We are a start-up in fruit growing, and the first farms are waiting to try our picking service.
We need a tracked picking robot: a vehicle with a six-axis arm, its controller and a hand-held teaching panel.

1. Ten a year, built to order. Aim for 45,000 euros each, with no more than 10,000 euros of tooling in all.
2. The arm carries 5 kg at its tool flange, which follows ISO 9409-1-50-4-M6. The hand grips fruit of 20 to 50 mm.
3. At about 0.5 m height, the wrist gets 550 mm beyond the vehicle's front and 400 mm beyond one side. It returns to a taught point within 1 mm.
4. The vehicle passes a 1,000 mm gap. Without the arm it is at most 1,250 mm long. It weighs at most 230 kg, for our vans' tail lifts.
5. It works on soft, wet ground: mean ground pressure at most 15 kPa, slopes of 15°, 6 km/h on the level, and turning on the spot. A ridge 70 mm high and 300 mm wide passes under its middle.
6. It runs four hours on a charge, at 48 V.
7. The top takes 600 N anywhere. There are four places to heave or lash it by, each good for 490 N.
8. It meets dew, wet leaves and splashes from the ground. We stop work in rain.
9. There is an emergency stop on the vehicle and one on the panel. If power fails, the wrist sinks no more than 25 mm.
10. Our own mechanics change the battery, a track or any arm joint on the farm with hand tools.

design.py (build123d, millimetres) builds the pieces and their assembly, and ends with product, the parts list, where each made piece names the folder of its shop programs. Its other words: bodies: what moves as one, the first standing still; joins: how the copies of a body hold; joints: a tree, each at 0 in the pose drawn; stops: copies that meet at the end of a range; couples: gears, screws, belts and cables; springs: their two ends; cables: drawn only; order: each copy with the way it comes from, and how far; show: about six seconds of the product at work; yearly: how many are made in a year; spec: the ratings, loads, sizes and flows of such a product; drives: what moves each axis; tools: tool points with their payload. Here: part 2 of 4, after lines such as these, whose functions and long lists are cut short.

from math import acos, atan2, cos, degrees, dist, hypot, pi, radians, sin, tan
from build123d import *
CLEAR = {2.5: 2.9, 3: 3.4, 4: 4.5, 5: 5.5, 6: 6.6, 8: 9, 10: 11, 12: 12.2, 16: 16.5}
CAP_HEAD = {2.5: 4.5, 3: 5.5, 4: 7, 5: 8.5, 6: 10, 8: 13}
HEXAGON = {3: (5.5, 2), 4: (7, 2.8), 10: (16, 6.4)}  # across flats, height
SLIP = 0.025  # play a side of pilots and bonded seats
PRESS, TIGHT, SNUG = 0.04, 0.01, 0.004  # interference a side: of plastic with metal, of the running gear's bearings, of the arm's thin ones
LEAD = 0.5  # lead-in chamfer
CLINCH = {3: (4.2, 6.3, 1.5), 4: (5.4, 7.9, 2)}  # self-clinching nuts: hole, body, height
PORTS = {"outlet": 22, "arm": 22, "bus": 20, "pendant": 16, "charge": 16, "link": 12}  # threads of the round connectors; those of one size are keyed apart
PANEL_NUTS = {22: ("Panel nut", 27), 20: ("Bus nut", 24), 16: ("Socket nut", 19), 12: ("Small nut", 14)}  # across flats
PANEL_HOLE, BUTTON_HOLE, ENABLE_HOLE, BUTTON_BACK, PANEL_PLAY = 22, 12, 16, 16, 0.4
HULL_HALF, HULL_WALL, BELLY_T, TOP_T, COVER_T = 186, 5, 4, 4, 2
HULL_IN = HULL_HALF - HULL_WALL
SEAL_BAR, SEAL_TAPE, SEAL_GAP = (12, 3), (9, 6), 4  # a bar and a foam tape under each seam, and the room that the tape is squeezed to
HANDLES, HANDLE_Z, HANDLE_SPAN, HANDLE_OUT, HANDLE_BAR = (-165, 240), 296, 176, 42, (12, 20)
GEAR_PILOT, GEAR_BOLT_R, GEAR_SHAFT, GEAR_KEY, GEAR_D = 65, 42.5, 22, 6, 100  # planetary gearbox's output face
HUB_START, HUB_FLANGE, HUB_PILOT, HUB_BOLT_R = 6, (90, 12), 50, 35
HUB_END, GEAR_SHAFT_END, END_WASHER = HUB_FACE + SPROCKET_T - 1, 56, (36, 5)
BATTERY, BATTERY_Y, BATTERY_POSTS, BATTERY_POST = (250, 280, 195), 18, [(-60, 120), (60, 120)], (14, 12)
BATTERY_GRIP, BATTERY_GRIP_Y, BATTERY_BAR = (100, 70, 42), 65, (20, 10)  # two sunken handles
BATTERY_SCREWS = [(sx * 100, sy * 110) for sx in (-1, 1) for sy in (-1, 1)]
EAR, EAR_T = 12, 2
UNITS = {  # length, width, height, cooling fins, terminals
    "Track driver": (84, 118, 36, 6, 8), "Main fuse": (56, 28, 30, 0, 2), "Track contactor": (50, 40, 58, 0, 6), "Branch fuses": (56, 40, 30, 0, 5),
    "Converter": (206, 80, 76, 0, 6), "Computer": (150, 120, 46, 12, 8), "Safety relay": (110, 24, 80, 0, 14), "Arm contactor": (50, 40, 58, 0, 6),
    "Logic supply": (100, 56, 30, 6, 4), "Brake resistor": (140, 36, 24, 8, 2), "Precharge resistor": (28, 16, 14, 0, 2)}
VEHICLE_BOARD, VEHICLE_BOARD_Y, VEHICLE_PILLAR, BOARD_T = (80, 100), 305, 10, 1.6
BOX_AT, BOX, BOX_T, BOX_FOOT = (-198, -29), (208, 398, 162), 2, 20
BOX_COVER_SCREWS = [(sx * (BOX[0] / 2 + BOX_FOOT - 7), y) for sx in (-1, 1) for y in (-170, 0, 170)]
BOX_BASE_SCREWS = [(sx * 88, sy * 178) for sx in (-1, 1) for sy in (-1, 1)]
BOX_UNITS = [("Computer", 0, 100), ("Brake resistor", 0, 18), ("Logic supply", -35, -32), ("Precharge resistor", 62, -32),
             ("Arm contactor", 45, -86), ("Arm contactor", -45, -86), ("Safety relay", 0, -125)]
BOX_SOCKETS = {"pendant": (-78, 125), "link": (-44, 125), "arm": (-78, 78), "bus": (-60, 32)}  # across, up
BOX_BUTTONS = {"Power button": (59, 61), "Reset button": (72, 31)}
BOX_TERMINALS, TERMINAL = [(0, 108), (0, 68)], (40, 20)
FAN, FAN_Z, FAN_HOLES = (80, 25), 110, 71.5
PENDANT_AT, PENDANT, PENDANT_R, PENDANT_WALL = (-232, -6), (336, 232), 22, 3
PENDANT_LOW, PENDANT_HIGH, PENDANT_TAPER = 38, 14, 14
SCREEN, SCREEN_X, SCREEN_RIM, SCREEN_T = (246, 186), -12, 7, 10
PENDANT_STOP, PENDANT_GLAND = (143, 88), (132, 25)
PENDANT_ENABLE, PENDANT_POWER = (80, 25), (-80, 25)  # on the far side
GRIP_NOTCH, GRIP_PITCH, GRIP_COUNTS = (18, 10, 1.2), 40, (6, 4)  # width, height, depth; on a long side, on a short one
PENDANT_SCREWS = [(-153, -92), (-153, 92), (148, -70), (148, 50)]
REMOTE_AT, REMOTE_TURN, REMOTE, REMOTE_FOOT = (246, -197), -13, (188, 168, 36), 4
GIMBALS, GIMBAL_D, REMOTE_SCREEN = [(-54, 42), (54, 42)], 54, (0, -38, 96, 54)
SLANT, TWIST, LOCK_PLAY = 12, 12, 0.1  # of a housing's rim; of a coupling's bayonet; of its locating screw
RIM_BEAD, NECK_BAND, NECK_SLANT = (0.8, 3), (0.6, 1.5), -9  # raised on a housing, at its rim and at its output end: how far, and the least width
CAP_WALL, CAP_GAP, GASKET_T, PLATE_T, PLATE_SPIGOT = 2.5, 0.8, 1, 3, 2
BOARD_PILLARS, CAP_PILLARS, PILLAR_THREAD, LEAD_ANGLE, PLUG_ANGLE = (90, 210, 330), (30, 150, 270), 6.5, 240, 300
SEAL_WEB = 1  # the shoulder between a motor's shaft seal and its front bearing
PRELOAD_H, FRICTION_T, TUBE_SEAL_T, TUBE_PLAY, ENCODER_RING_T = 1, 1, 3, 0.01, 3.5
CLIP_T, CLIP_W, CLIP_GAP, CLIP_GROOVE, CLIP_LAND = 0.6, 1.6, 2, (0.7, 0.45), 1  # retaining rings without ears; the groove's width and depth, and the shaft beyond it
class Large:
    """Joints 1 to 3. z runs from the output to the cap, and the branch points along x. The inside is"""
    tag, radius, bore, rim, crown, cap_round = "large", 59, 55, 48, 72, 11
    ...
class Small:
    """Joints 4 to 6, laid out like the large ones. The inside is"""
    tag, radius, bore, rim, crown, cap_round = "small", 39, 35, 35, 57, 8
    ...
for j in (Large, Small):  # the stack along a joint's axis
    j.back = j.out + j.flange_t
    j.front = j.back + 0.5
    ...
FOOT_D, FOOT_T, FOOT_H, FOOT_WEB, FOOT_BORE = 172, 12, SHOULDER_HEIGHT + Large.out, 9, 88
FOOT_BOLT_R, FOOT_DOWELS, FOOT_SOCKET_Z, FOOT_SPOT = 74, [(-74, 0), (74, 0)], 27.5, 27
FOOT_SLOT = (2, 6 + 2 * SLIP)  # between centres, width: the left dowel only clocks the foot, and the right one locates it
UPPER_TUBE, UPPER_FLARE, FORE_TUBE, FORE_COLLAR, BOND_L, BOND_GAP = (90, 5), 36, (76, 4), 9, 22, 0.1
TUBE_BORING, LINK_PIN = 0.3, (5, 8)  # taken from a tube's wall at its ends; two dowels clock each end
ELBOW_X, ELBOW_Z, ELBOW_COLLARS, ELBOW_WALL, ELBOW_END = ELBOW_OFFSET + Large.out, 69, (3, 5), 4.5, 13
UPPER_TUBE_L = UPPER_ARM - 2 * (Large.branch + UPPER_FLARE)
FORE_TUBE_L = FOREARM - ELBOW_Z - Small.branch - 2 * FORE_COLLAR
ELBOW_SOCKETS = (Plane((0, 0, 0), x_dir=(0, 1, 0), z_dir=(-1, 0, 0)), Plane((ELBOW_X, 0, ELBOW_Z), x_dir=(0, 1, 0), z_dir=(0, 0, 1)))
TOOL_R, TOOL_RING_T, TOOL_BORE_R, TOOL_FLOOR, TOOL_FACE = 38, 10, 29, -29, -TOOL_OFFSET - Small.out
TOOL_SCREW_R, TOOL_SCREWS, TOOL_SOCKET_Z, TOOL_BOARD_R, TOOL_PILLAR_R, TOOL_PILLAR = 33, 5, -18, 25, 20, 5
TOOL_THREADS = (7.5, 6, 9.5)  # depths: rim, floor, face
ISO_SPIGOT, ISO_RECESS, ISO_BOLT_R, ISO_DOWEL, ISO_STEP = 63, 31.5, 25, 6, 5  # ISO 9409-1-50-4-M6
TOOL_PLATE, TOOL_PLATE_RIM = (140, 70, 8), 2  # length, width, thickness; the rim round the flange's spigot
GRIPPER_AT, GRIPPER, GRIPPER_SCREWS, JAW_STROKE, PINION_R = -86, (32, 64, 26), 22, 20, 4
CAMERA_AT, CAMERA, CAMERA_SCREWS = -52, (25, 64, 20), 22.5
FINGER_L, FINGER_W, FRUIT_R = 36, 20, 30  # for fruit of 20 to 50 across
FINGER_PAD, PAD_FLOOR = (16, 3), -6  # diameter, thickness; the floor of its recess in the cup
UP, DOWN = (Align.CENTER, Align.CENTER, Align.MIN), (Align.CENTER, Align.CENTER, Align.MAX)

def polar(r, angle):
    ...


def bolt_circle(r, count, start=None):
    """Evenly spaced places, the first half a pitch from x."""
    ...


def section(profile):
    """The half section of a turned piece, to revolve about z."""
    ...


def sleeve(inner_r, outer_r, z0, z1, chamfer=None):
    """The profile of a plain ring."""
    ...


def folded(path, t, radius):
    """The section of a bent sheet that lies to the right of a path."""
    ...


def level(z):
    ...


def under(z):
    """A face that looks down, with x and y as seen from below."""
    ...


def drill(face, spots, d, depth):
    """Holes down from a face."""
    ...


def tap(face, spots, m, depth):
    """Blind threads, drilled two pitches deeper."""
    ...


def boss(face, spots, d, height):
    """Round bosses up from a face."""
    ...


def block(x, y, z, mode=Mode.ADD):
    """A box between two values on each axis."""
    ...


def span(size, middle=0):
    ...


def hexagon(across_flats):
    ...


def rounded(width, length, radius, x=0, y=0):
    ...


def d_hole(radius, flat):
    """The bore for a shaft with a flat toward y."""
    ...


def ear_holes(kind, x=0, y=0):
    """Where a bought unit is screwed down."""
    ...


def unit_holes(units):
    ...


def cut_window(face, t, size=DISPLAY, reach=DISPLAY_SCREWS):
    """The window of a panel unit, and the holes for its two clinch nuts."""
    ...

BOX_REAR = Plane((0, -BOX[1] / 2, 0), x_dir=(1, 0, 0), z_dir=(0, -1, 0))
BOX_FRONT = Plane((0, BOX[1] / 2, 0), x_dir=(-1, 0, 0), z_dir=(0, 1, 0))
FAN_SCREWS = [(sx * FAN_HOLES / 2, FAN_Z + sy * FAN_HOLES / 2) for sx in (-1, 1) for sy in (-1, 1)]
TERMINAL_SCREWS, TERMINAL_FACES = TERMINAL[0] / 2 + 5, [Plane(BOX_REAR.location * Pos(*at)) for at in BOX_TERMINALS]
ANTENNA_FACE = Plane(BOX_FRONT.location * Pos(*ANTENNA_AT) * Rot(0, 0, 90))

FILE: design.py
def make_controller_base():
    """Floor, rear and front in one sheet."""
    y, top = BOX[1] / 2, BOX[2] - BOX_T - 0.5
    with BuildPart() as part:
        extrude(Plane.YZ * folded([(y, top), (y, 0), (-y, 0), (-y, top)], BOX_T, 2), BOX[0] / 2 - BOX_T - 1.5, both=True)
        drill(level(BOX_T), BOX_BASE_SCREWS, CLEAR[5], BOX_T)
        drill(level(BOX_T), unit_holes(BOX_UNITS), CLINCH[4][0], BOX_T)
        for port, at in BOX_SOCKETS.items():
            drill(BOX_REAR, [at], PORTS[port] + PANEL_PLAY, BOX_T)
        drill(BOX_REAR, BOX_BUTTONS.values(), BUTTON_HOLE + PANEL_PLAY, BOX_T)
        for face in TERMINAL_FACES:
            cut_window(face, BOX_T, TERMINAL, TERMINAL_SCREWS)
        cut_window(ANTENNA_FACE, BOX_T)
        drill(BOX_FRONT, FAN_SCREWS, CLEAR[4], BOX_T)
        with BuildSketch(BOX_FRONT):  # the fan's grille and the air inlet below it
            with Locations((0, FAN_Z), (0, 40)), GridLocations(1, 8, 1, 7):
                SlotOverall(56, 4)
        extrude(amount=-BOX_T, mode=Mode.SUBTRACT)
    return part.part


def make_controller_cover():
    x, z = BOX[0] / 2, BOX[2]
    with BuildPart() as part:
        extrude(Plane.XZ * folded([(-x - BOX_FOOT, BOX_T), (-x, BOX_T), (-x, z), (x, z), (x, BOX_T), (x + BOX_FOOT, BOX_T)], BOX_T, 2), BOX[1] / 2 + 1, both=True)
        drill(level(BOX_T), BOX_COVER_SCREWS, CLEAR[5], BOX_T)
    return part.part


PENDANT_TOP = PENDANT_LOW + PENDANT_HIGH
SCREEN_Z = PENDANT_TOP - PENDANT_WALL - SCREEN_T
PENDANT_REAR = Plane((0, -PENDANT[1] / 2, 0), x_dir=(1, 0, 0), z_dir=(0, -1, 0))
PENDANT_FRONT = Plane((0, PENDANT[1] / 2, 0), x_dir=(-1, 0, 0), z_dir=(0, 1, 0))
PENDANT_ENDS = [Plane((s * PENDANT[0] / 2, 0, 0), x_dir=(0, s, 0), z_dir=(s, 0, 0)) for s in (-1, 1)]


def pendant_plan(z, less=0):
    return level(z) * rounded(PENDANT[0] - 2 * less, PENDANT[1] - 2 * less, max(PENDANT_R - less, 6))


def make_pendant_shell():
    posts = [(SCREEN_X + sx * (SCREEN[0] / 2 - 10), sy * (SCREEN[1] / 2 - 10)) for sx in (-1, 1) for sy in (-1, 1)]
    with BuildPart() as part:
        loft([pendant_plan(0, PENDANT_TAPER), pendant_plan(PENDANT_TAPER), pendant_plan(PENDANT_LOW)], ruled=True)
        loft([pendant_plan(PENDANT_WALL, PENDANT_TAPER + 1), pendant_plan(PENDANT_TAPER + 1, PENDANT_WALL), pendant_plan(PENDANT_LOW, PENDANT_WALL)], ruled=True, mode=Mode.SUBTRACT)
        boss(level(2), posts, 10, SCREEN_Z - 2)  # they press the screen against the bezel
        boss(level(2), PENDANT_SCREWS, 11, PENDANT_LOW - 2)
        drill(level(PENDANT_LOW), PENDANT_SCREWS, 3.4, PENDANT_LOW)
        drill(level(PENDANT_LOW - 4), PENDANT_SCREWS, 7, PENDANT_LOW)
        drill(PENDANT_REAR, [PENDANT_GLAND], PORTS["pendant"] + PANEL_PLAY, PENDANT_WALL + 1)
        drill(PENDANT_FRONT, [PENDANT_ENABLE], ENABLE_HOLE + PANEL_PLAY, PENDANT_WALL + 1)
        drill(PENDANT_FRONT, [PENDANT_POWER], BUTTON_HOLE + PANEL_PLAY, PENDANT_WALL + 1)
        for faces, count in zip(((PENDANT_REAR, PENDANT_FRONT), PENDANT_ENDS), GRIP_COUNTS):  # finger notches in the rim
            with BuildSketch(*faces) as notches:
                with Locations((0, PENDANT_LOW)), GridLocations(GRIP_PITCH, 1, count, 1):
                    RectangleRounded(GRIP_NOTCH[0], 2 * GRIP_NOTCH[1], 6)
            extrude(notches.sketch, -GRIP_NOTCH[2], mode=Mode.SUBTRACT)
    return part.part


def make_pendant_bezel():
    with BuildPart() as part:
        extrude(pendant_plan(PENDANT_LOW), PENDANT_HIGH)
        fillet(part.edges().group_by(Axis.Z)[-1], 4)
        extrude(pendant_plan(PENDANT_LOW, PENDANT_WALL), PENDANT_HIGH - PENDANT_WALL, mode=Mode.SUBTRACT)
        extrude(level(PENDANT_LOW) * rounded(*SCREEN, 3, SCREEN_X), PENDANT_HIGH, mode=Mode.SUBTRACT)
        boss(level(PENDANT_LOW), PENDANT_SCREWS, 8, PENDANT_HIGH - 1)
        drill(level(PENDANT_LOW + 11), PENDANT_SCREWS, 2.3, 11)
        drill(level(PENDANT_TOP), [PENDANT_STOP], PANEL_HOLE + PANEL_PLAY, PENDANT_WALL)
    return part.part


# ---------------------------------------------------------------- arm: the keyhole coupling
def coupling_screws(j):
    return bolt_circle(j.bolt_r, j.bolts)


def lock_face(j, face, radius):
    """The face that a coupling's radial locating screw enters."""
    return Plane(face.location * Pos(radius, 0, -j.lock_z) * Rot(0, 90, 0))


def cut_socket(j, face, bore_depth):
    """The tapped half of a coupling: threads for the standing screws, the pilot bore and the way of the locating screw."""
    tap(face, coupling_screws(j), j.bolt, j.thread)
    drill(face, [(0, 0)], 2 * j.pilot_r, bore_depth)
    with Locations(face.location):
        Cone(j.pilot_r, j.pilot_r + LEAD, LEAD, align=DOWN, mode=Mode.SUBTRACT)
    drill(lock_face(j, face, j.branch_r + 2), [(0, 0)], CAP_HEAD[j.bolt] + 0.5, 3)
    drill(lock_face(j, face, j.branch_r), [(0, 0)], j.bolt + LOCK_PLAY, j.branch_r - j.pilot_r + 1)


def spool_profile(j, z):
    """The keyhole half of a coupling with its face at z: pilot, disc and the groove for the screw heads."""
    return [(j.tube_bearing[0] / 2, z - j.pilot_h, LEAD), (j.pilot_r - SLIP, z - j.pilot_h, LEAD), (j.pilot_r - SLIP, z), (j.flange_r, z, 0.3), (j.flange_r, z + j.disc),
            (j.groove_r, z + j.disc), (j.groove_r, z + j.disc + j.groove), (j.flange_r, z + j.disc + j.groove)]


def cut_keyholes(j, z):
    with BuildSketch(level(z)) as keyhole:
        with PolarLocations(0, j.bolts, 180 / j.bolts):
            SlotArc(Edge.make_circle(j.bolt_r, start_angle=0, end_angle=TWIST), CLEAR[j.bolt])
        with PolarLocations(j.bolt_r, j.bolts, 180 / j.bolts + TWIST):
            Circle(j.keyhole / 2)
    extrude(keyhole.sketch, j.disc, dir=(0, 0, 1), mode=Mode.SUBTRACT)
    drill(lock_face(j, level(z), j.pilot_r), [(0, 0)], j.bolt, j.pilot_r - 2)


# ---------------------------------------------------------------- arm: joint modules
def slanted(z, slant=SLANT):
    """The plane of a housing's rim or a cap's crown, high at the branch."""
    return Plane((0, 0, z), x_dir=(cos(radians(slant)), 0, sin(radians(slant))), z_dir=(-sin(radians(slant)), 0, cos(radians(slant))))


def raised_band(j, rise, z0, z1, edge, keep):
    """A band round the barrel that runs out at a slanted edge."""
    with BuildPart() as part:
        with Locations(Pos(0, 0, z0) * Rot(0, 0, 180)):
            Cylinder(j.radius + rise, z1 - z0, align=UP)
        split(bisect_by=edge, keep=keep)
        chamfer(part.edges().filter_by(GeomType.ELLIPSE), rise + 0.2)
    return part.part


def housing_skin(j, stock=0):
    """Barrel and branch, blended, with the rim's bead and the band at the output end; the barrel runs past the rim."""
    neck = slanted(j.front + NECK_BAND[1] - j.radius * tan(radians(NECK_SLANT)), NECK_SLANT)
    with BuildPart() as part:
        with Locations(Pos(0, 0, j.front - stock) * Rot(0, 0, 180)):
            Cylinder(j.radius, j.crown - j.front + stock, align=UP)
        boss(Plane.YZ, [(0, 0)], 2 * j.branch_r, j.branch + stock)
        fillet([e for e in part.edges() if e.geom_type not in (GeomType.CIRCLE, GeomType.LINE)], j.blend)
        add(raised_band(j, RIM_BEAD[0], 0, j.crown, slanted(j.rim - RIM_BEAD[1] - 1), Keep.TOP))
        add(raised_band(j, NECK_BAND[0], j.front - stock, 0, neck, Keep.BOTTOM))
    return part.part


def branch_pockets(j, stock=0):
    """The pockets between the branch's ribs, down to the barrel."""
    with BuildPart() as part:
        with BuildSketch(j.socket.offset(stock)) as plan:
            Circle(j.branch_r - j.rib)
            Circle(j.pilot_r + j.rib, mode=Mode.SUBTRACT)
            with PolarLocations(j.bolt_r, j.bolts, 180 / j.bolts):
                Rectangle(2 * j.boss_r, 2 * j.boss_r, align=(Align.MIN, Align.CENTER), mode=Mode.SUBTRACT)
                Circle(j.boss_r, mode=Mode.SUBTRACT)
                Rectangle(j.bolt_r, j.rib, align=(Align.MAX, Align.CENTER), mode=Mode.SUBTRACT)
            offset(amount=-j.rib / 4)
            offset(amount=j.rib / 4)  # rounds the corners
        extrude(plan.sketch, j.branch + stock, dir=(-1, 0, 0))
        Cylinder(j.radius, 2 * j.crown, rotation=(0, 0, 180), mode=Mode.SUBTRACT)
    return part.part


def housing_bore(j, stock=0, past=0):
    """The room in the barrel: the reducer's seat, the tapped shoulder and the cast space behind it."""
    neck, end = j.can_r + 0.3 - stock, j.shoulder_z + j.shoulder_t
    mouth = [(j.bore - stock, j.front - past)] if stock else [(j.bore + LEAD, j.front), (j.bore, j.front + LEAD)]
    return [(0, j.front - past), *mouth, (j.bore - stock, j.shoulder_z - stock), (neck, j.shoulder_z - stock), (neck, end), (j.bore - 2, end), (j.bore, end + 2), (j.bore, j.crown + past), (0, j.crown + past)]


def window_depth(j):
    """The pilot bore runs on through the barrel's wall, for the wires."""
    return j.branch - j.bore + 4


def make_housing(j):
    with BuildPart() as part:
        add(housing_skin(j))
        split(bisect_by=slanted(j.rim), keep=Keep.BOTTOM)
        add(branch_pockets(j), mode=Mode.SUBTRACT)
        revolve(Rot(0, 0, 180) * section(housing_bore(j)), Axis.Z, mode=Mode.SUBTRACT)
        drill(under(j.shoulder_z), bolt_circle(j.fixed_r, j.fixed_screws), j.bolt, j.shoulder_t + 2)
        cut_socket(j, j.socket, window_depth(j))
    return part.part


def flange_profile(j):
    return [*spool_profile(j, j.out), (j.flange_r, j.back, 0.3), (j.spline_r, j.back, 0.3), (j.spline_r, j.spline_z), (j.tube_bearing[0] / 2, j.spline_z, 0.3)]


def make_output_flange(j):
    with BuildPart() as part:
        revolve(section(flange_profile(j)), Axis.Z)
        cut_keyholes(j, j.out)
        drill(under(j.out), bolt_circle(j.moving_r, j.moving_screws), CLEAR[j.bolt], j.flange_t)
        drill(under(j.out), bolt_circle(j.moving_r, j.moving_screws), CAP_HEAD[j.bolt] + 0.5, j.bolt + 0.3)
    return part.part


def can_profile(j):
    """The seal's seat is open to the reducer, so that an anvil reaches the bearing's inner ring through it."""
    seat, seat_end, seal_r, web = j.bearing[1] / 2 - SNUG, j.bearing_z + j.bearing[2], j.seal[1] / 2, j.bearing_z - SEAL_WEB
    nose = [(j.nose_r, j.nose_z, LEAD), (j.nose_r, j.can_z, LEAD)] if j.nose else []
    return [(seal_r, j.nose_z, LEAD), *nose, (j.bore - SLIP, j.can_z), (j.bore - SLIP, j.shoulder_z, LEAD), (j.can_r, j.shoulder_z), (j.can_r, j.can_end, LEAD), (j.stator_r, j.can_end, LEAD),
            (j.stator_r, j.stack[0]), (j.stator_r - 1, j.stack[0]), (j.stator_r - 1, seat_end), (seat, seat_end, LEAD), (seat, j.bearing_z),
            (seal_r - SEAL_WEB, j.bearing_z), (seal_r - SEAL_WEB, web), (seal_r, web)]


def pillar_spots(j, angles=BOARD_PILLARS + CAP_PILLARS):
    return [polar(j.pillar_r, angle) for angle in angles]


def make_motor_can(j):
    with BuildPart() as part:
        revolve(section(can_profile(j)), Axis.Z)
        drill(level(j.shoulder_z), bolt_circle(j.fixed_r, j.fixed_screws), CLEAR[j.bolt], j.can_flange)
        tap(level(j.can_end), pillar_spots(j), 3, PILLAR_THREAD)
    return part.part


def clip_grooves(j):
    """Root radius, from and to, of the grooves for the rings that hold the wave generator and the brake's clutch."""
    (width, depth), front, rear = CLIP_GROOVE, j.wave_z + CLIP_LAND, j.shaft_end - CLIP_LAND
    return [(j.wave_seat_r - depth, front, front + width), (j.star_seat_r - depth, rear - width, rear)]


def shaft_profile(j):
    journal, bore, collar, wave, seat_r = j.bearing[0] / 2 + SNUG, j.shaft_bore / 2, j.bearing_z + j.bearing[2], j.wave_seat_r - SLIP, j.tube_bearing[1] / 2 - SNUG
    front, rear = [[(r, z0), (root, z0), (root, z1), (r, z1)] for r, (root, z0, z1) in zip((wave, j.star_seat_r), clip_grooves(j))]
    return [(bore, j.wave_z), (wave, j.wave_z, 0.3), *front, (wave, j.nose_z - 0.5), (journal, j.nose_z - 0.5, 0.2), (journal, collar), (j.rotor_bore_r + 1, collar),
            (j.rotor_bore_r + 1, j.stack[0]), (j.rotor_bore_r - SLIP, j.stack[0]), (j.rotor_bore_r - SLIP, j.rear_bearing_z, 0.3), (journal, j.rear_bearing_z), (journal, j.spacer_z - 1),
            (j.star_seat_r, j.spacer_z), *rear, (j.star_seat_r, j.shaft_end, 0.2), (seat_r, j.shaft_end, 0.2), (seat_r, j.tube_seal_z), (bore, j.tube_seal_z)]


def shaft_flats(j):
    """Height above the axis, from and to, of the flats that drive the wave generator and the brake's friction washers."""
    return [(j.wave_seat_r - j.flat - SLIP, j.wave_z, j.nose_z - 1.5), (j.star_seat_r - j.flat, j.star_z - FRICTION_T - 0.5, j.shaft_end)]


def make_motor_shaft(j):
    with BuildPart() as part:
        revolve(section(shaft_profile(j)), Axis.Z)
        for height, start, end in shaft_flats(j):
            block(span(j.bearing[0]), (height, j.bearing[0]), (start, end), Mode.SUBTRACT)
    return part.part


def plate_profile(j):
    """The rear bearing slides in its seat. A wave spring under the lip preloads both bearings and holds the shaft forward against the wave generator's thrust."""
    seat, lip, spigot = j.bearing[1] / 2 + 0.01, j.preload[0] / 2, j.can_end - PLATE_SPIGOT
    return [(seat, j.rear_bearing_z, LEAD), (seat + 2, j.rear_bearing_z, 0.3), (seat + 2, spigot), (j.stator_r - SLIP, spigot, LEAD), (j.stator_r - SLIP, j.can_end), (j.can_r, j.can_end),
            (j.can_r, j.plate_z, 0.3), (lip, j.plate_z), (lip, j.spacer_z + PRELOAD_H), (seat, j.spacer_z + PRELOAD_H)]


def solenoid_screws(j):
    return [(j.ears[0], s * j.ears[1]) for s in (-1, 1)]


def lead_spot(j):
    """Where the motor's lead rises past the board."""
    return polar(j.lead_r, LEAD_ANGLE)


def coil_spot(j):
    """Where the brake's lead rises past the board."""
    return -0.5 - j.star_r - j.solenoid[0], 0


def make_rear_plate(j):
    face, through = level(j.plate_z), PLATE_T + PLATE_SPIGOT
    with BuildPart() as part:
        revolve(section(plate_profile(j)), Axis.Z)
        drill(face, pillar_spots(j), CLEAR[3], PLATE_T)
        drill(face, solenoid_screws(j), 2.5, through)
        drill(face, [lead_spot(j)], j.lead_hole, through)
    return part.part


def make_brake_star(j):
    """It is free on the shaft and is carried by friction, so that it slips when the pin drops in at speed."""
    with BuildPart() as part:
        with BuildSketch() as star:
            Circle(j.star_root)
            with PolarLocations(0, 6, 30):
                Rectangle(j.star_r, j.pin + 1, align=(Align.MIN, Align.CENTER))
            Circle(j.star_r, mode=Mode.INTERSECT)
            fillet([v for v in star.vertices() if abs(hypot(v.X, v.Y) - j.star_root) < 0.01 < abs(v.Y)], 0.6)
            Circle(j.star_seat_r + 0.1, mode=Mode.SUBTRACT)
        extrude(amount=j.star_t)
    return part.part


def make_friction_washer(j):
    """One lies on each side of the star; both turn with the shaft's flat."""
    with BuildPart() as part:
        Cylinder(j.clutch[1] / 2, FRICTION_T, align=UP)
        extrude(d_hole(j.star_seat_r + 0.1, j.flat), FRICTION_T, mode=Mode.SUBTRACT)
    return part.part


def clutch_spacer_profile(j):
    bore, stem, flange = j.bearing[0] / 2, inner_ring_d(*j.bearing[:2]) / 2, j.clutch_z - j.spacer_t
    return [(bore, j.spacer_z, 0.3), (stem, j.spacer_z), (stem, flange), (j.clutch[1] / 2, flange), (j.clutch[1] / 2, j.clutch_z), (bore, j.clutch_z)]


def make_clutch_spacer(j):
    """It stands on the rear bearing's inner ring and seats the clutch's spring."""
    with BuildPart() as part:
        revolve(section(clutch_spacer_profile(j)), Axis.Z)
    return part.part


def tube_profile(j):
    """Its rear end slides through seal and bearing, so that the output flange draws off with it."""
    outer, bore, seat, start = j.tube[0] / 2, j.tube[1] / 2, j.tube_bearing[0] / 2, j.out - j.pilot_h
    return [(bore, start), (seat - SLIP, start, 0.3), (seat - SLIP, j.spline_z), (outer, j.spline_z), (outer, j.tube_seal_z - 0.5), (seat - TUBE_PLAY, j.tube_seal_z - 0.5), (seat - TUBE_PLAY, j.tube_end, 0.3), (bore, j.tube_end)]


def make_cable_tube(j):
    with BuildPart() as part:
        revolve(section(tube_profile(j)), Axis.Z)
    return part.part


def board_outline(j):
    """Round, with notches for the cap's pillars, for the wires from the branch and for the leads of motor and brake, which plug in on top."""
    with BuildSketch() as sketch:
        Circle(j.board_r)
        Circle(j.tube_bearing[0] / 2 + 1, mode=Mode.SUBTRACT)
        with Locations(*[Pos(*polar(j.pillar_r + 10, angle)) * Rot(0, 0, angle) for angle in CAP_PILLARS]):
            SlotCenterToCenter(20, 7.5, mode=Mode.SUBTRACT)
        with Locations((j.can_r + 9, 0)):
            RectangleRounded(20, 12, 2, mode=Mode.SUBTRACT)
        for start, angle, width in ((lead_spot(j), LEAD_ANGLE, j.lead_hole), (coil_spot(j), 180, 3)):
            with Locations(Pos(*start) * Rot(0, 0, angle) * Pos(10, 0)):
                SlotCenterToCenter(20, width, mode=Mode.SUBTRACT)
    return sketch.sketch


def make_drive_board(j):
    with BuildPart() as part:
        extrude(board_outline(j), BOARD_T)
        drill(level(BOARD_T), pillar_spots(j, BOARD_PILLARS), 3.2, BOARD_T)
    return part.part


def slanted_disc(radius, z0, z1, edge=0):
    """A length of the barrel between two slanted planes, its upper edge rounded."""
    with BuildPart() as part:
        Cylinder(radius, 4 * z1)
        split(bisect_by=slanted(z0), keep=Keep.TOP)
        split(bisect_by=slanted(z1), keep=Keep.BOTTOM)
        if edge:
            fillet(part.faces().sort_by(Axis.Z)[-1].edges(), edge)
    return part.part


def make_cap(j):
    seat, spots, base = j.plate_z + j.cap_pillar, pillar_spots(j, CAP_PILLARS), j.rim + CAP_GAP
    with BuildPart() as posts:
        boss(level(seat), spots, 9, j.crown)
        add(slanted_disc(j.radius - 1, j.rim - 10, j.crown - 1, j.cap_round - 1), mode=Mode.INTERSECT)
    with BuildPart() as part:
        add(slanted_disc(j.radius, base, j.crown, j.cap_round))
        add(slanted_disc(j.radius - CAP_WALL, base + 2, j.crown - CAP_WALL, j.cap_round - CAP_WALL), mode=Mode.SUBTRACT)
        add(slanted_disc(j.bore - 0.8, j.rim - 3, base + 1.5))  # the lip that centres it
        add(slanted_disc(j.bore - 2.4, j.rim - 4, base + 3), mode=Mode.SUBTRACT)
        block((j.can_r, j.bore + 0.5), span(10), (j.rim, base + j.radius * tan(radians(SLANT)) + 3), Mode.SUBTRACT)  # way for the wires
        add(posts.part)
        drill(slanted(j.crown + 1), [(0, 0)], j.radius, 1.6)  # round field in the crown
        drill(level(seat + 3), spots, CLEAR[3], 3)
        drill(level(2 * j.crown), spots, 6.4, 2 * j.crown - seat - 3)
    return part.part


def make_cap_gasket(j):
    """The cap squeezes it by a fifth"""
    with BuildPart() as part:
        revolve(section(sleeve(j.gasket_r, j.radius, 0, GASKET_T)), Axis.Z)
    return part.part


def slide_ring_profile(j):
    inner, outer, start, end = j.flange_r + 0.1, j.radius - 0.5, j.out + j.band, j.front - 0.2
    return [(inner, start, LEAD), (outer, start, 0.3), (outer, end), (inner, end)]


def make_slide_ring(j):
    """It slips over the output flange and lies shut in between the housing and the band."""
    with BuildPart() as part:
        revolve(section(slide_ring_profile(j)), Axis.Z)
    return part.part


# ---------------------------------------------------------------- arm: foot, links and tool
FOOT_PROFILE = [(FOOT_BORE / 2, 0, LEAD), (FOOT_D / 2, 0, LEAD), (FOOT_D / 2, FOOT_T, 2), (Large.branch_r + 2, FOOT_T), (Large.branch_r, FOOT_T + 2), (Large.branch_r, FOOT_H, LEAD),
                (Large.pilot_r, FOOT_H, LEAD), (Large.pilot_r, FOOT_H - FOOT_WEB), (FOOT_BORE / 2, FOOT_H - FOOT_WEB)]
FOOT_SOCKET = Plane((0, 0, FOOT_H), x_dir=(0, 1, 0), z_dir=(0, 0, 1))
FOOT_INLET = Plane((-Large.branch_r + 2, 0, FOOT_SOCKET_Z), x_dir=(0, 1, 0), z_dir=(-1, 0, 0))


def make_foot():
    with BuildPart() as part:
        revolve(section(FOOT_PROFILE), Axis.Z)
        cut_socket(Large, FOOT_SOCKET, FOOT_WEB)
        drill(level(FOOT_T), bolt_circle(FOOT_BOLT_R, 4), CLEAR[8], FOOT_T)
        drill(level(FOOT_T), FOOT_DOWELS[1:], 6, FOOT_T)
        with BuildSketch():
            with Locations(FOOT_DOWELS[0]):
                SlotCenterToCenter(*FOOT_SLOT)
        extrude(amount=FOOT_T, mode=Mode.SUBTRACT)
        drill(FOOT_INLET.offset(3), [(0, 0)], FOOT_SPOT, 3)
        drill(FOOT_INLET, [(0, 0)], PORTS["arm"], 12)
    return part.part


def link_end_profile(j, tube, collar):
    """A coupling that flares into a link's tube, and is bonded and pinned inside it."""
    web, spigot = j.disc + j.groove + 3, tube[0] / 2 - tube[1] + TUBE_BORING - BOND_GAP
    flare = [(j.flange_r, j.band + 4), (j.flange_r - 2, j.band + 10), (tube[0] / 2 + 1.5, collar - 7)] if j.flange_r > tube[0] / 2 else [(j.flange_r, j.band), (tube[0] / 2, j.band)]
    return [*spool_profile(j, 0), *flare, (tube[0] / 2, collar), (spigot, collar), (spigot, collar + BOND_L, 1), (spigot - 3, collar + BOND_L), (spigot - 3, web + 1), (j.tube_bearing[0] / 2, web + 1, LEAD)]


UPPER_END_PROFILE, FORE_END_PROFILE = link_end_profile(Large, UPPER_TUBE, UPPER_FLARE), link_end_profile(Small, FORE_TUBE, FORE_COLLAR)


def pin_faces(tube, *heights):
    """Where the dowels enter a link, from both sides."""
    return [Plane((s * tube[0] / 2, 0, z), x_dir=(0, s, 0), z_dir=(s, 0, 0)) for z in heights for s in (-1, 1)]


def cut_pin_holes(tube, *heights):
    for face in pin_faces(tube, *heights):
        drill(face, [(0, 0)], LINK_PIN[0], LINK_PIN[1] + 2)


def make_upper_arm_end():
    with BuildPart() as part:
        revolve(section(UPPER_END_PROFILE), Axis.Z)
        cut_keyholes(Large, 0)
        cut_pin_holes(UPPER_TUBE, UPPER_FLARE + BOND_L / 2)
    return part.part


def make_forearm_end():
    with BuildPart() as part:
        revolve(section(FORE_END_PROFILE), Axis.Z)
        cut_keyholes(Small, 0)
        cut_pin_holes(FORE_TUBE, FORE_COLLAR + BOND_L / 2)
    return part.part


def link_tube_profile(tube, length):
    """Drawn tube, bored at both ends for the bond."""
    outer, bore, depth = tube[0] / 2, tube[0] / 2 - tube[1], BOND_L + 1
    seat = bore + TUBE_BORING
    return [(seat, 0, LEAD), (outer, 0), (outer, length), (seat, length, LEAD), (seat, length - depth), (bore, length - depth - 1), (bore, depth + 1), (seat, depth)]


def make_link_tube(tube, length):
    with BuildPart() as part:
        revolve(section(link_tube_profile(tube, length)), Axis.Z)
        cut_pin_holes(tube, BOND_L / 2, length - BOND_L / 2)
    return part.part


def make_upper_arm_tube():
    return make_link_tube(UPPER_TUBE, UPPER_TUBE_L)


def make_forearm_tube():
    return make_link_tube(FORE_TUBE, FORE_TUBE_L)


def elbow_bend(wall=0):
    """Round sections that fan about the inner corner, from the large coupling to the small one."""
    x0, z1, faces = ELBOW_COLLARS[0], ELBOW_Z - ELBOW_COLLARS[1], []
    for angle in range(0, 91, 30):
        s, c = sin(radians(angle)), cos(radians(angle))
        inner = Vector(x0 + (ELBOW_X - Small.branch_r - x0) * s, 0, z1 - (z1 - Large.branch_r) * c)
        outer = Vector(x0 + (ELBOW_X + Small.branch_r - x0) * s, 0, z1 - (z1 + Large.branch_r) * c)
        across = (inner - outer).normalized()
        faces.append(Face(Wire.make_circle((inner - outer).length / 2 - wall, Plane((inner + outer) / 2, x_dir=across, z_dir=Vector(0, 1, 0).cross(across)))))
    with BuildPart() as part:
        loft(faces)
    return part.part


def elbow_skin(stock=0):
    with BuildPart() as part:
        add(elbow_bend())
        for face, collar in ((part.faces().filter_by(Plane.YZ)[0], ELBOW_COLLARS[0]), (part.faces().filter_by(Plane.XY)[0], ELBOW_COLLARS[1])):
            extrude(face, collar + stock)
    return part.part


def elbow_room():
    with BuildPart() as part:
        add(elbow_bend(ELBOW_WALL))
        block((ELBOW_END, 2 * ELBOW_X), span(2 * Large.radius), (-Large.radius, ELBOW_Z - ELBOW_END), Mode.INTERSECT)
    return part.part

def make_elbow():
    with BuildPart() as part:
        add(elbow_skin())
        add(elbow_room(), mode=Mode.SUBTRACT)
        for j, face in zip((Large, Small), ELBOW_SOCKETS):
            cut_socket(j, face, ELBOW_END + 1)
    return part.part


TOOL_RING_PROFILE = [(Small.pilot_r, 0, LEAD), (TOOL_R, 0, 0.3), (TOOL_R, -TOOL_RING_T, 0.3), (TOOL_BORE_R - SLIP, -TOOL_RING_T), (TOOL_BORE_R - SLIP, -TOOL_RING_T - 2, LEAD), (Small.pilot_r, -TOOL_RING_T - 2, LEAD)]
TOOL_FLANGE_PROFILE = [(TOOL_BORE_R, -TOOL_RING_T, LEAD), (TOOL_R, -TOOL_RING_T, 0.3), (TOOL_R, TOOL_FACE + ISO_STEP, 2), (ISO_SPIGOT / 2, TOOL_FACE + ISO_STEP), (ISO_SPIGOT / 2, TOOL_FACE, LEAD),
                       (ISO_RECESS / 2, TOOL_FACE, LEAD), (ISO_RECESS / 2, TOOL_FACE + ISO_STEP), (0, TOOL_FACE + ISO_STEP), (0, TOOL_FLOOR), (TOOL_BORE_R, TOOL_FLOOR)]
TOOL_OUTLET = Plane((0, TOOL_R - 1, TOOL_SOCKET_Z), x_dir=(1, 0, 0), z_dir=(0, 1, 0))
TOOL_PILLARS = bolt_circle(TOOL_PILLAR_R, 3, 0)


def make_tool_ring():
    with BuildPart() as part:
        revolve(section(TOOL_RING_PROFILE), Axis.Z)
        cut_socket(Small, Plane.XY, TOOL_RING_T)
        drill(Plane.XY, coupling_screws(Small), Small.bolt, TOOL_RING_T)
        drill(Plane.XY, bolt_circle(TOOL_SCREW_R, TOOL_SCREWS), CLEAR[3], TOOL_RING_T)
        drill(Plane.XY, bolt_circle(TOOL_SCREW_R, TOOL_SCREWS), 6, 4)
    return part.part


def make_tool_flange():
    with BuildPart() as part:
        revolve(section(TOOL_FLANGE_PROFILE), Axis.Z)
        tap(level(-TOOL_RING_T), bolt_circle(TOOL_SCREW_R, TOOL_SCREWS), 3, TOOL_THREADS[0])
        tap(level(TOOL_FLOOR), TOOL_PILLARS, 3, TOOL_THREADS[1])
        tap(under(TOOL_FACE), bolt_circle(ISO_BOLT_R, 4), 6, TOOL_THREADS[2])
        drill(under(TOOL_FACE), [(-ISO_BOLT_R, 0)], ISO_DOWEL, 7)
        drill(TOOL_OUTLET.offset(2), [(0, 0)], 12, 2)
        drill(TOOL_OUTLET, [(0, 0)], 8, 10)
    return part.part


def make_tool_board():
    with BuildPart() as part:
        Cylinder(TOOL_BOARD_R, BOARD_T, align=UP)
        drill(level(BOARD_T), TOOL_PILLARS, 3.2, BOARD_T)
    return part.part


def across_tool(x, half):
    return [(x, -half), (x, half)]


TOOL_PLATE_HOLES = [(bolt_circle(ISO_BOLT_R, 4), CLEAR[6]), ([(-ISO_BOLT_R, 0)], ISO_DOWEL + 0.1),
                    (across_tool(GRIPPER_AT, GRIPPER_SCREWS), CLEAR[4]), (across_tool(CAMERA_AT, CAMERA_SCREWS), CLEAR[3])]


def make_tool_plate():
    """z points away from the flange."""
    length, width, t = TOOL_PLATE
    with BuildPart() as part:
        extrude(level(t) * rounded(length, width, 6, TOOL_R - length / 2), -t - TOOL_PLATE_RIM)
        drill(Plane.XY, [(0, 0)], ISO_SPIGOT + 4 * SLIP, TOOL_PLATE_RIM)
        drill(level(t), [(0, 0)], ISO_RECESS, t)
        for spots, d in TOOL_PLATE_HOLES:
            drill(level(t), spots, d, t + TOOL_PLATE_RIM)
    return part.part


FINGER_SCREWS = [(-5.5, 0), (5.5, 0)]
PAD_SEAT = Plane((0, PAD_FLOOR, (14 + FINGER_L) / 2), x_dir=(1, 0, 0), z_dir=(0, 1, 0))


def make_finger():
    """A cupped finger on a foot; it closes toward y."""
    with BuildPart() as part:
        block(span(FINGER_W), (-10, 4), (0, 3))
        block(span(FINGER_W), (-10, -3.5), (0, 14))
        block(span(FINGER_W), (-10, 1), (14, FINGER_L))
        with Locations((0, FRUIT_R - 4, (14 + FINGER_L) / 2)):
            Sphere(FRUIT_R, mode=Mode.SUBTRACT)
        drill(level(3), FINGER_SCREWS, CLEAR[3], 3)
        drill(level(FINGER_L), FINGER_SCREWS, 6.2, FINGER_L - 3)
        drill(PAD_SEAT.offset(-PAD_FLOOR), [(0, 0)], FINGER_PAD[0] + 0.6, -PAD_FLOOR)
    return part.part


def make_finger_pad():
    """Soft food-grade rubber that stands 1 proud of the cup's bottom, and meets the fruit first"""
    with BuildPart() as part:
        Cylinder(FINGER_PAD[0] / 2, FINGER_PAD[1], align=UP)
    return part.part


# ---------------------------------------------------------------- bought parts
def make_cap_screw(m, length):
    with BuildPart() as part:
        revolve(section([(0, -length), (m / 2, -length, 0.12 * m), (m / 2, 0), (CAP_HEAD[m] / 2, 0), (CAP_HEAD[m] / 2, m, 0.1 * m), (0, m)]), Axis.Z)
        extrude(level(m) * hexagon(0.8 * m), -0.55 * m, mode=Mode.SUBTRACT)
    return part.part


def make_button_screw(m, length):
    r, h = {3: 5.7, 4: 7.6, 5: 9.5, 6: 10.5, 8: 14}[m] / 2, 0.55 * m
    with BuildPart() as part:
        revolve(section([(0, -length), (m / 2, -length, 0.12 * m), (m / 2, 0), (r, 0), (r, 0.15 * h), (0.85 * r, 0.5 * h), (0.45 * r, h), (0, h)]), Axis.Z)
        extrude(level(h) * hexagon(0.6 * m), -0.6 * h, mode=Mode.SUBTRACT)
    return part.part


def make_hex_screw(m, length):
    with BuildPart() as part:
        extrude(hexagon(HEXAGON[m][0]), HEXAGON[m][1])
        revolve(section([(0, -length), (m / 2, -length, 0.12 * m), (m / 2, 0), (0, 0)]), Axis.Z)
    return part.part


def make_tapping_screw():
    with BuildPart() as part:
        revolve(section([(0, -13), (0.3, -13), (1.45, -10.7), (1.45, 0), (2.75, 0), (2.75, 2.4, 0.9), (0, 2.4)]), Axis.Z)
    return part.part


def make_grease_nipple():
    with BuildPart() as part:
        extrude(hexagon(7), 3)
        revolve(section([(0, -5.5), (3, -5.5, 0.6), (3, 0), (2, 0), (2, 5.5), (3.25, 7), (3.25, 8), (1.5, 10), (0, 10)]), Axis.Z)
    return part.part


def make_o_ring(bore, cord):
    with BuildPart() as part:
        Torus((bore + cord) / 2, cord / 2)
    return part.part


def make_seal_tape():
    with BuildPart() as part:
        Box(2 * HULL_IN, *SEAL_TAPE, align=UP)
    return part.part


def make_nut(m, across_flats, height, collar=0):
    with BuildPart() as part:
        extrude(hexagon(across_flats), height)
        if collar:
            boss(level(height), [(0, 0)], 0.9 * across_flats, collar)
        drill(level(height + collar), [(0, 0)], m, height + collar)
    return part.part


def make_panel_nut(d):
    return make_nut(d, PANEL_NUTS[d][1], 4)


def make_clinch_nut(m):
    hole, body, height = CLINCH[m]
    with BuildPart() as part:
        revolve(section([(m / 2, -0.9), (hole / 2, -0.9), (hole / 2, 0), (body / 2, 0), (body / 2, height), (m / 2, height)]), Axis.Z)
    return part.part


def make_ring(bore, outside, height):
    """Washers, seals, bands and the bearings' inner rings."""
    with BuildPart() as part:
        revolve(section(sleeve(bore / 2, outside / 2, 0, height)), Axis.Z)
    return part.part


def make_dowel(d, length):
    with BuildPart() as part:
        revolve(section([(0, 0), (d / 2, 0, 0.1 * d), (d / 2, length, 0.1 * d), (0, length)]), Axis.Z)
    return part.part


def make_pillar(height, stud):
    with BuildPart() as part:
        extrude(hexagon(5.5), height)
        Cylinder(1.5, stud, align=DOWN)
        drill(level(height), [(0, 0)], 3, min(7, height - 0.5))
    return part.part


def make_wave_spring(bore, outside, t, gap):
    """Four waves, drawn 0.1 into both faces of its gap."""
    strip = Rectangle((outside - bore) / 2 - 0.2, t)
    with BuildPart() as part:
        with PolarLocations(0, 4):
            add(Solid.make_loft([(Rot(0, 0, 15 * k) * Plane.XZ.location * Pos((bore + outside) / 4, gap / 2 + (gap + 0.2 - t) / 2 * cos(radians(60 * k))) * strip).wire() for k in range(7)], ruled=True))
    return part.part


def make_clip(j, k):
    root = clip_grooves(j)[k][0]
    with BuildPart() as part:
        revolve(section(sleeve(root, root + CLIP_W, 0, CLIP_T)), Axis.Z)
        block((0, root + CLIP_W), span(CLIP_GAP), (0, CLIP_T), Mode.SUBTRACT)
    return part.part


def make_tube_seal(j):
    """A lip seal between the hollow shaft and the cable tube."""
    bore, outside = j.tube_bearing[0] / 2, j.tube_bearing[1] / 2
    with BuildPart() as part:
        revolve(section([(bore + 0.5, 0), (outside, 0), (outside, TUBE_SEAL_T), (bore + 0.5, TUBE_SEAL_T), (bore - 0.1, TUBE_SEAL_T / 2)]), Axis.Z)
    return part.part


def inner_ring_d(bore, outside):
    return bore + 0.32 * (outside - bore)


def make_inner_ring(bore, outside, width):
    return make_ring(bore, inner_ring_d(bore, outside), width)


def make_outer_ring(bore, outside, width):
    """With the balls and both seals."""
    inner, land = (inner_ring_d(bore, outside) + 0.1) / 2, (outside - 0.32 * (outside - bore)) / 2
    with BuildPart() as part:
        revolve(section([(inner, 0.3), (land, 0.3), (land, 0), (outside / 2, 0), (outside / 2, width), (land, width), (land, width - 0.3), (inner, width - 0.3)]), Axis.Z)
    return part.part


def make_flanged_sleeve(bore, outside, length, flange, flange_t):
    """Bushes and grommets; the flange stands on z = 0."""
    with BuildPart() as part:
        revolve(section([(bore / 2, -length), (outside / 2, -length), (outside / 2, 0), (flange / 2, 0), (flange / 2, flange_t), (bore / 2, flange_t)]), Axis.Z)
    return part.part


def make_band(j):
    return make_ring(2 * j.flange_r - 0.08, 2 * j.flange_r + j.bolt, j.band)


def make_grommet(j):
    return make_flanged_sleeve(j.tube[1] - 1, j.tube[1], 3, j.tube_bearing[0], 1)


def make_lead_grommet(j):
    return make_flanged_sleeve(j.lead_d + 0.3, j.lead_hole, PLATE_T + PLATE_SPIGOT, j.lead_hole + 2, 1)


def make_output_encoder_ring(j):
    """Plastic-bonded; it is pressed on the cable tube until its hub meets the bearing's inner ring."""
    bore, hub = j.tube_bearing[0] / 2 - TUBE_PLAY - PRESS, inner_ring_d(*j.tube_bearing[:2]) / 2
    with BuildPart() as part:
        revolve(section([(bore, 0), (hub, 0), (hub, 0.5), (j.ring_r[1], 0.5), (j.ring_r[1], 2.5), (bore, 2.5)]), Axis.Z)
    return part.part


def make_reducer_outer(j):
    """The outer ring of the reducer's crossed-roller bearing, with its rollers and its lip seal."""
    z, middle = j.race_z + 1, (j.race_z + j.hat_z) / 2
    with BuildPart() as part:
        revolve(section([(j.race_r + 0.03, z), (j.bore - SLIP, z), (j.bore - SLIP, j.hat_z), (j.race_r + 0.03, j.hat_z), (j.race_r + 0.03, middle + 2), (j.race_r - 1.97, middle), (j.race_r + 0.03, middle - 2)]), Axis.Z)
        drill(level(j.hat_z), bolt_circle(j.fixed_r, j.fixed_screws), CLEAR[j.bolt], j.race_t)
    return part.part


def make_reducer_inner(j):
    middle = (j.race_z + j.hat_z) / 2
    with BuildPart() as part:
        revolve(section([(j.flex_r + 1, j.race_z), (j.race_r, j.race_z), (j.race_r, middle - 2), (j.race_r - 2, middle), (j.race_r, middle + 2), (j.race_r, j.hat_z - 0.5), (j.flex_r + 1, j.hat_z - 0.5)]), Axis.Z)
        drill(under(j.race_z), bolt_circle(j.moving_r, j.moving_screws), j.bolt, 3 * j.bolt)
    return part.part


def make_circular_spline(j):
    with BuildPart() as part:
        revolve(section(sleeve(j.flex_r + 0.05, j.spline_r - SLIP, j.spline_z, j.race_z)), Axis.Z)
        drill(level(j.race_z), bolt_circle(j.moving_r, j.moving_screws), CLEAR[j.bolt], j.spline_t)
    return part.part


def make_flexspline(j):
    web = j.hat_z + 0.8
    with BuildPart() as part:
        revolve(section([(j.flex_r - 0.8, j.spline_z + 0.5), (j.flex_r, j.spline_z + 0.5), (j.flex_r, web), (j.race_r + 1, web), (j.race_r + 1, j.hat_z), (j.bore - SLIP, j.hat_z),
                         (j.bore - SLIP, j.can_z), (j.race_r + 1, j.can_z), (j.race_r + 1, web + 0.8), (j.flex_r - 0.8, web + 0.8)]), Axis.Z)
        drill(level(j.can_z), bolt_circle(j.fixed_r, j.fixed_screws), CLEAR[j.bolt], j.hat_t)
    return part.part


def make_wave_generator(j):
    start, end = j.wave_z, j.nose_z - 1.5
    with BuildPart() as part:
        revolve(section([(0, start), (j.flex_r - 0.85, start), (j.flex_r - 0.85, j.race_z), (j.wave_seat_r + 3, j.race_z), (j.wave_seat_r + 3, end), (0, end)]), Axis.Z)
        extrude(level(start) * d_hole(j.wave_seat_r, j.flat), end - start, mode=Mode.SUBTRACT)
        drill(under(start), [(0, 0)], 2 * (j.wave_seat_r + CLIP_W + 0.2), CLIP_LAND + CLIP_T)
    return part.part


def make_stator(j):
    (start, end), coil = j.stack, (j.gap_r + 1, j.stator_r - 1.5)
    with BuildPart() as part:
        revolve(section(sleeve(j.gap_r, j.stator_r - SLIP, start, end)), Axis.Z)
        revolve(section(sleeve(*coil, start - j.winding, end + j.winding, 1)), Axis.Z)
    return part.part


def make_rotor(j):
    mouth, *others = sleeve(j.rotor_bore_r, j.gap_r - 0.5, *j.stack)
    with BuildPart() as part:
        revolve(section([(*mouth, LEAD), *others]), Axis.Z)
    return part.part


def pin_axis(j):
    """The brake pin's tip when it is pulled back; z points to the motor's axis."""
    return Plane((-j.star_r - 0.5, 0, j.star_z + j.star_t / 2), x_dir=(0, 1, 0), z_dir=(1, 0, 0))


def make_solenoid(j):
    (length, width), face = j.solenoid, pin_axis(j)
    with BuildPart() as part:
        block((-j.star_r - 2 - length, -j.star_r - 2), span(width), (j.plate_z, 2 * face.origin.Z - j.plate_z))
        extrude(level(j.plate_z) * rounded(5, 2 * j.ears[1] + 5, 2.4, j.ears[0]), 1.5)
        drill(level(j.plate_z + 1.5), solenoid_screws(j), CLEAR[2.5], 1.5)
        drill(face, [(0, 0)], j.pin + 0.1, length)
        drill(face.offset(j.pin_stroke + 2 - length), [(0, 0)], j.pin + 2, j.pin_stroke + 2)  # the armature's room; the spring behind it is the maker's
    return part.part


def make_brake_pin(j):
    length = j.solenoid[0]
    with BuildPart() as part:
        tail = pin_axis(j).offset(-length)
        boss(tail, [(0, 0)], j.pin, length)
        boss(tail, [(0, 0)], j.pin + 1.8, 2)
    return part.part


def make_motor_encoder_ring(j):
    with BuildPart() as part:
        boss(Plane.XY, [(0, 0)], j.clutch[1], 0.5)  # the steel hub backs the upper friction washer
        boss(level(0.5), [(0, 0)], 2 * j.ring_r[0], ENCODER_RING_T - 0.5)
        extrude(d_hole(j.star_seat_r + SLIP, j.flat), ENCODER_RING_T, mode=Mode.SUBTRACT)
        chamfer(part.faces().sort_by(Axis.Z)[0].inner_wires()[0].edges(), 0.3)
        drill(level(ENCODER_RING_T), [(0, 0)], 2 * (j.star_seat_r + CLIP_W + 0.2), CLIP_LAND + CLIP_T)
    return part.part


def make_encoder_head(j):
    """It hangs under the board, 0.5 above each ring."""
    with BuildPart() as part:
        block((-j.ring_r[0], -j.ring_r[1] - 1), span(8), (j.shaft_end + 0.5, j.board_z))
        block((-j.ring_r[1] - 1, -j.tube_bearing[0] / 2 - 1.5), span(8), (j.shaft_end + 3, j.board_z))
    return part.part


def make_gripper():
    height, width, depth = GRIPPER
    with BuildPart() as part:
        extrude(rounded(height, width, 3), depth)
        block(span(24.2), span(58), (depth - 8.1, depth - 1.9), Mode.SUBTRACT)
        block(span(20.2), span(58), (depth - 2, depth), Mode.SUBTRACT)
        drill(level(depth), [(0, 0)], PINION_R + 0.1, 18)
        drill(under(0), across_tool(0, GRIPPER_SCREWS), 4, 10)
    return part.part


def make_gripper_pinion():
    with BuildPart() as part:
        boss(level(GRIPPER[2] - 18), [(0, 0)], PINION_R, 10)
        boss(level(GRIPPER[2] - 8), [(0, 0)], 2 * PINION_R, 6)
    return part.part


def make_gripper_jaw():
    """Its rack runs on one side of the pinion."""
    depth = GRIPPER[2]
    with BuildPart() as part:
        block((PINION_R + 0.05, 12), (-29, 29 - JAW_STROKE), (depth - 8, depth - 2))
        block((PINION_R + 0.05, 10), (-29, -21), (depth - 2, depth + 0.5))
        block(span(20), (-29, -21), (depth + 0.5, depth + 7))
        drill(level(depth + 7), [(x, -25) for x, _ in FINGER_SCREWS], 3, 6.5)
    return part.part


def make_camera():
    with BuildPart() as part:
        extrude(rounded(CAMERA[0], CAMERA[1], 10), CAMERA[2])
        drill(level(CAMERA[2]), [(0, -20), (0, 0), (0, 20)], 10, 1)
        drill(under(0), across_tool(0, CAMERA_SCREWS), 3, 8)
    return part.part


GEAR_MOTOR = (110, 210, 88)  # the motor's frame and length; its axis from the middle of the hull


def make_gear_motor():
    """z = 0 is the gearbox's face, and the motor lies along x."""
    frame, length, middle = GEAR_MOTOR
    axis = Plane((0, 0, middle - HULL_IN), x_dir=(0, 1, 0), z_dir=(1, 0, 0))
    with BuildPart() as part:
        Cylinder(GEAR_D / 2, HULL_IN - middle - 45, align=DOWN)
        boss(Plane.XY, [(0, 0)], GEAR_PILOT - 2 * SLIP, HULL_WALL + 4)
        boss(level(middle - HULL_IN - 45), [(0, 0)], 90, 90)
        boss(axis, [(0, 0)], 80, 60)
        extrude(axis.offset(55) * rounded(frame, frame, 18), length - 50)
        boss(axis.offset(55), [(0, 0)], frame - 10, length)  # brake and encoder cover
        drill(level(HULL_WALL + 4), [(0, 0)], 30.1, 49)
        drill(level(-20), [(0, 0)], 40, 10.1)
        drill(Plane.XY, bolt_circle(GEAR_BOLT_R, 4), 8, 20)
    return part.part


def make_gear_shaft():
    with BuildPart() as part:
        boss(level(-39), [(0, 0)], 30, 39 + HULL_WALL + HUB_START)
        boss(level(-30.05), [(0, 0)], 39.5, 10)
        boss(Plane.XY, [(0, 0)], GEAR_SHAFT - 0.02, HULL_WALL + GEAR_SHAFT_END)
        block((0, GEAR_SHAFT / 2 + 2.5), span(GEAR_KEY - 0.02), (HULL_WALL + HUB_START + 4, HULL_WALL + GEAR_SHAFT_END - 4))
        drill(level(HULL_WALL + GEAR_SHAFT_END), [(0, 0)], 8, 22)
    return part.part


def make_battery():
    with BuildPart() as part:
        Box(*BATTERY, align=UP)
        fillet(part.edges(), 6)
        boss(level(BATTERY[2]), BATTERY_POSTS, *BATTERY_POST)
        for y in (-BATTERY_GRIP_Y, BATTERY_GRIP_Y):
            extrude(level(BATTERY[2]) * rounded(*BATTERY_GRIP[:2], 8, y=y), -BATTERY_GRIP[2], mode=Mode.SUBTRACT)
            extrude(Plane.YZ * rounded(*BATTERY_BAR, 4, y, BATTERY[2] - BATTERY_BAR[1] / 2 - 1), BATTERY_GRIP[0] / 2, both=True)
        drill(under(0), BATTERY_SCREWS, 6, 12)
    return part.part


def terminal_spot(kind, k):
    """The top of a bought unit's terminal k."""
    length, width, height, _, poles = UNITS[kind]
    return (k - (poles - 1) / 2) * min(10, (length - 8) / poles), 8 - width / 2, height + 4


def make_unit(kind):
    """A boxed electrical unit with mounting ears, fins and a row of terminals."""
    length, width, height, fins, poles = UNITS[kind]
    with BuildPart() as part:
        extrude(rounded(length + 2 * EAR, width, 3), EAR_T)
        extrude(rounded(length, width, 2), height)
        for k in range(fins):
            block(span(4, (k - (fins - 1) / 2) * (length - 10) / fins), (18 - width / 2, width / 2), (height - 6, height), Mode.SUBTRACT)
        boss(level(height), [terminal_spot(kind, k)[:2] for k in range(poles)], 6, 4)
        drill(level(EAR_T), ear_holes(kind), CLEAR[4], EAR_T)
    return part.part


def make_fan():
    with BuildPart() as part:
        extrude(rounded(FAN[0], FAN[0], 4), -FAN[1])
        drill(Plane.XY, [(0, 0)], FAN[0] - 4, FAN[1])
        boss(level(-FAN[1]), [(0, 0)], 32, FAN[1] - 2)
        with Locations((0, 0, -FAN[1])), PolarLocations(0, 2, 0, 180):
            Box(FAN[0] - 2, 4, 3, align=UP)
        drill(Plane.XY, [(x, y - FAN_Z) for x, y in FAN_SCREWS], CLEAR[4], FAN[1])
    return part.part


def make_panel_block(size, height, screws, back=14):
    """Displays, radio units and plug-in terminals that screw into a window."""
    with BuildPart() as part:
        extrude(rounded(2 * screws + 8, 10, 2), 2)
        extrude(rounded(*size, 1.5), height)
        extrude(rounded(size[0] - 4, size[1] - 4, 1), -back)
        drill(level(2), [(-screws, 0), (screws, 0)], CLEAR[3], 2)
    return part.part


def make_isolator():
    with BuildPart() as part:
        revolve(section([(0, -34), (9, -34), (9, -14), (PANEL_HOLE / 2, -14), (PANEL_HOLE / 2, 0), (18, 0), (18, 8, 2), (0, 8)]), Axis.Z)
        extrude(level(8) * rounded(32, 9, 3), 10)
    return part.part


def make_stop_button():
    with BuildPart() as part:
        revolve(section([(0, -30), (9, -30), (9, -12), (PANEL_HOLE / 2, -12), (PANEL_HOLE / 2, 0), (15, 0), (15, 7), (9, 9), (9, 16), (17, 16), (17, 22), (12, 27), (0, 29)]), Axis.Z)
    return part.part


def make_push_button(d):
    with BuildPart() as part:
        revolve(section([(0, -BUTTON_BACK), (d / 2, -BUTTON_BACK), (d / 2, 0), (0.58 * d, 0), (0.58 * d, 1.5, 0.5), (0.38 * d, 1.5), (0.38 * d, 0.3 * d, 0.5), (0, 0.3 * d)]), Axis.Z)
    return part.part


def socket_back(d):
    return min(0.7 * d, 11)


def make_socket(d):
    """A keyed round socket, threaded behind its collar for the panel and before it for the plug."""
    with BuildPart() as part:
        revolve(section([(0, -socket_back(d)), (d / 2, -socket_back(d)), (d / 2, 0), (0.6 * d, 0), (0.6 * d, 2), (d / 2, 2), (d / 2, 2 + d / 2), (0, 2 + d / 2)]), Axis.Z)
    return part.part


def plug_length(d):
    return 2 + 2.4 * d


def make_plug(d):
    with BuildPart() as part:
        revolve(section([(d / 2, 2.5), (0.62 * d, 2.5), (0.62 * d, d), (0.52 * d, d), (0.52 * d, 1.8 * d), (0.32 * d, plug_length(d)), (0, plug_length(d)), (0, 2 + d / 2), (d / 2, 2 + d / 2)]), Axis.Z)
    return part.part


def make_socket_cap():
    with BuildPart() as part:
        revolve(section([(PORTS["charge"] / 2, 2.5), (10, 2.5), (10, 12, 1), (0, 12), (0, 10), (PORTS["charge"] / 2, 10)]), Axis.Z)
    return part.part


def make_handle():
    (thick, wide), half = HANDLE_BAR, HANDLE_SPAN / 2
    with BuildPart() as part:
        extrude(Plane.XZ * folded([(-half - thick / 2, 0), (-half - thick / 2, HANDLE_OUT), (half + thick / 2, HANDLE_OUT), (half + thick / 2, 0)], thick, 3), wide / 2, both=True)
        drill(under(0), [(-half, 0), (half, 0)], 6, 12)
    return part.part


def make_screen():
    with BuildPart() as part:
        extrude(rounded(SCREEN[0] + 2 * SCREEN_RIM, SCREEN[1] + 2 * SCREEN_RIM, 3), SCREEN_T)
        extrude(rounded(SCREEN[0] - 0.8, SCREEN[1] - 0.8, 3), SCREEN_T + 2)
    return part.part


def make_transmitter():
    width, length, height = REMOTE
    with BuildPart() as part:
        extrude(level(REMOTE_FOOT) * rounded(width, length, 18), height)
        chamfer(part.edges().group_by(Axis.Z)[-1], 6)
        boss(Plane.XY, [(sx * 50, sy * 45) for sx in (-1, 1) for sy in (-1, 1)], 16, REMOTE_FOOT)
        drill(level(REMOTE_FOOT + height), GIMBALS, GIMBAL_D, 8)
        extrude(level(REMOTE_FOOT + height) * rounded(*REMOTE_SCREEN[2:], 3, *REMOTE_SCREEN[:2]), -3, mode=Mode.SUBTRACT)
        boss(level(REMOTE_FOOT + height), [(-68, -56), (68, -56), (0, 34)], 12, 2)  # buttons, neck-strap eye
        boss(Plane((0, length / 2, REMOTE_FOOT + height / 2), x_dir=(1, 0, 0), z_dir=(0, 1, 0)), [(x, 0) for x in (-66, -44, 44, 66)], 5, 16)  # switches
    return part.part


def make_transmitter_screen():
    with BuildPart() as part:
        extrude(rounded(*REMOTE_SCREEN[2:], 3), 2)
    return part.part


def make_gimbal():
    with BuildPart() as part:
        revolve(section([(0, 0), (GIMBAL_D / 2, 0), (GIMBAL_D / 2, 9), (GIMBAL_D / 2 - 4, 9), (GIMBAL_D / 2 - 9, 3), (2.5, 6), (2.5, 16), (4.5, 16), (4.5, 26), (0, 26)]), Axis.Z)
    return part.part


# ---------------------------------------------------------------- layout: where each copy stands, what moves with it, and when it goes in
PLACES, BODIES, FASTENERS = {}, {"hull": []}, {}
JOINS, JOINTS, STOPS, COUPLES, DRIVES, SPRINGS, CABLES, GROUPS, ORDER = [], [], [], [], [], [], [], [], []
WORLD = Location()
SCREW_KINDS = {"Cap screw": "ISO4762", "Button screw": "ISO7380", "Hex screw": "ISO4017"}


def frame_of(at):
    return at.location if isinstance(at, Plane) else at


def spot(frame, x=0, y=0, z=0):
    return [round(v, 4) for v in (frame_of(frame) * Pos(x, y, z)).position]


def way(frame, x=0, y=0, z=1):
    return [round(b - a, 6) for a, b in zip(frame_of(frame).position, (frame_of(frame) * Pos(x, y, z)).position)]


def put(piece, body, at):
    PLACES.setdefault(piece, []).append(frame_of(at))
    BODIES.setdefault(body, []).append(name := f"{piece}-{len(PLACES[piece])}")
    return name


def step(steps, names, frame, travel, sign=1, **more):
    """These copies go in along a frame's z."""
    steps.append({"put": [names] if isinstance(names, str) else list(names), "from": way(frame, z=sign), "travel": travel, **more})
    return names


def fit(steps, piece, body, at, travel, sign=1):
    return step(steps, put(piece, body, at), at, travel, sign)


def group(name, *first):
    """What is built aside: its steps, and its name in a later step."""
    steps = [{"put": list(first)}]
    GROUPS.append({"group": name, "steps": steps})
    return steps, "@" + name


def fit_each(steps, piece, body, face, spots, travel):
    return step(steps, [put(piece, body, frame_of(face) * Pos(x, y)) for x, y in spots], face, travel)


def screws(steps, kind, m, length, body, face, spots, deep=0):
    FASTENERS[piece := f"{kind} M{m}x{length}"] = {"bought": f"{SCREW_KINDS[kind]} M{m}x{length}"}
    return fit_each(steps, piece, body, face, spots, length + 5 + deep)
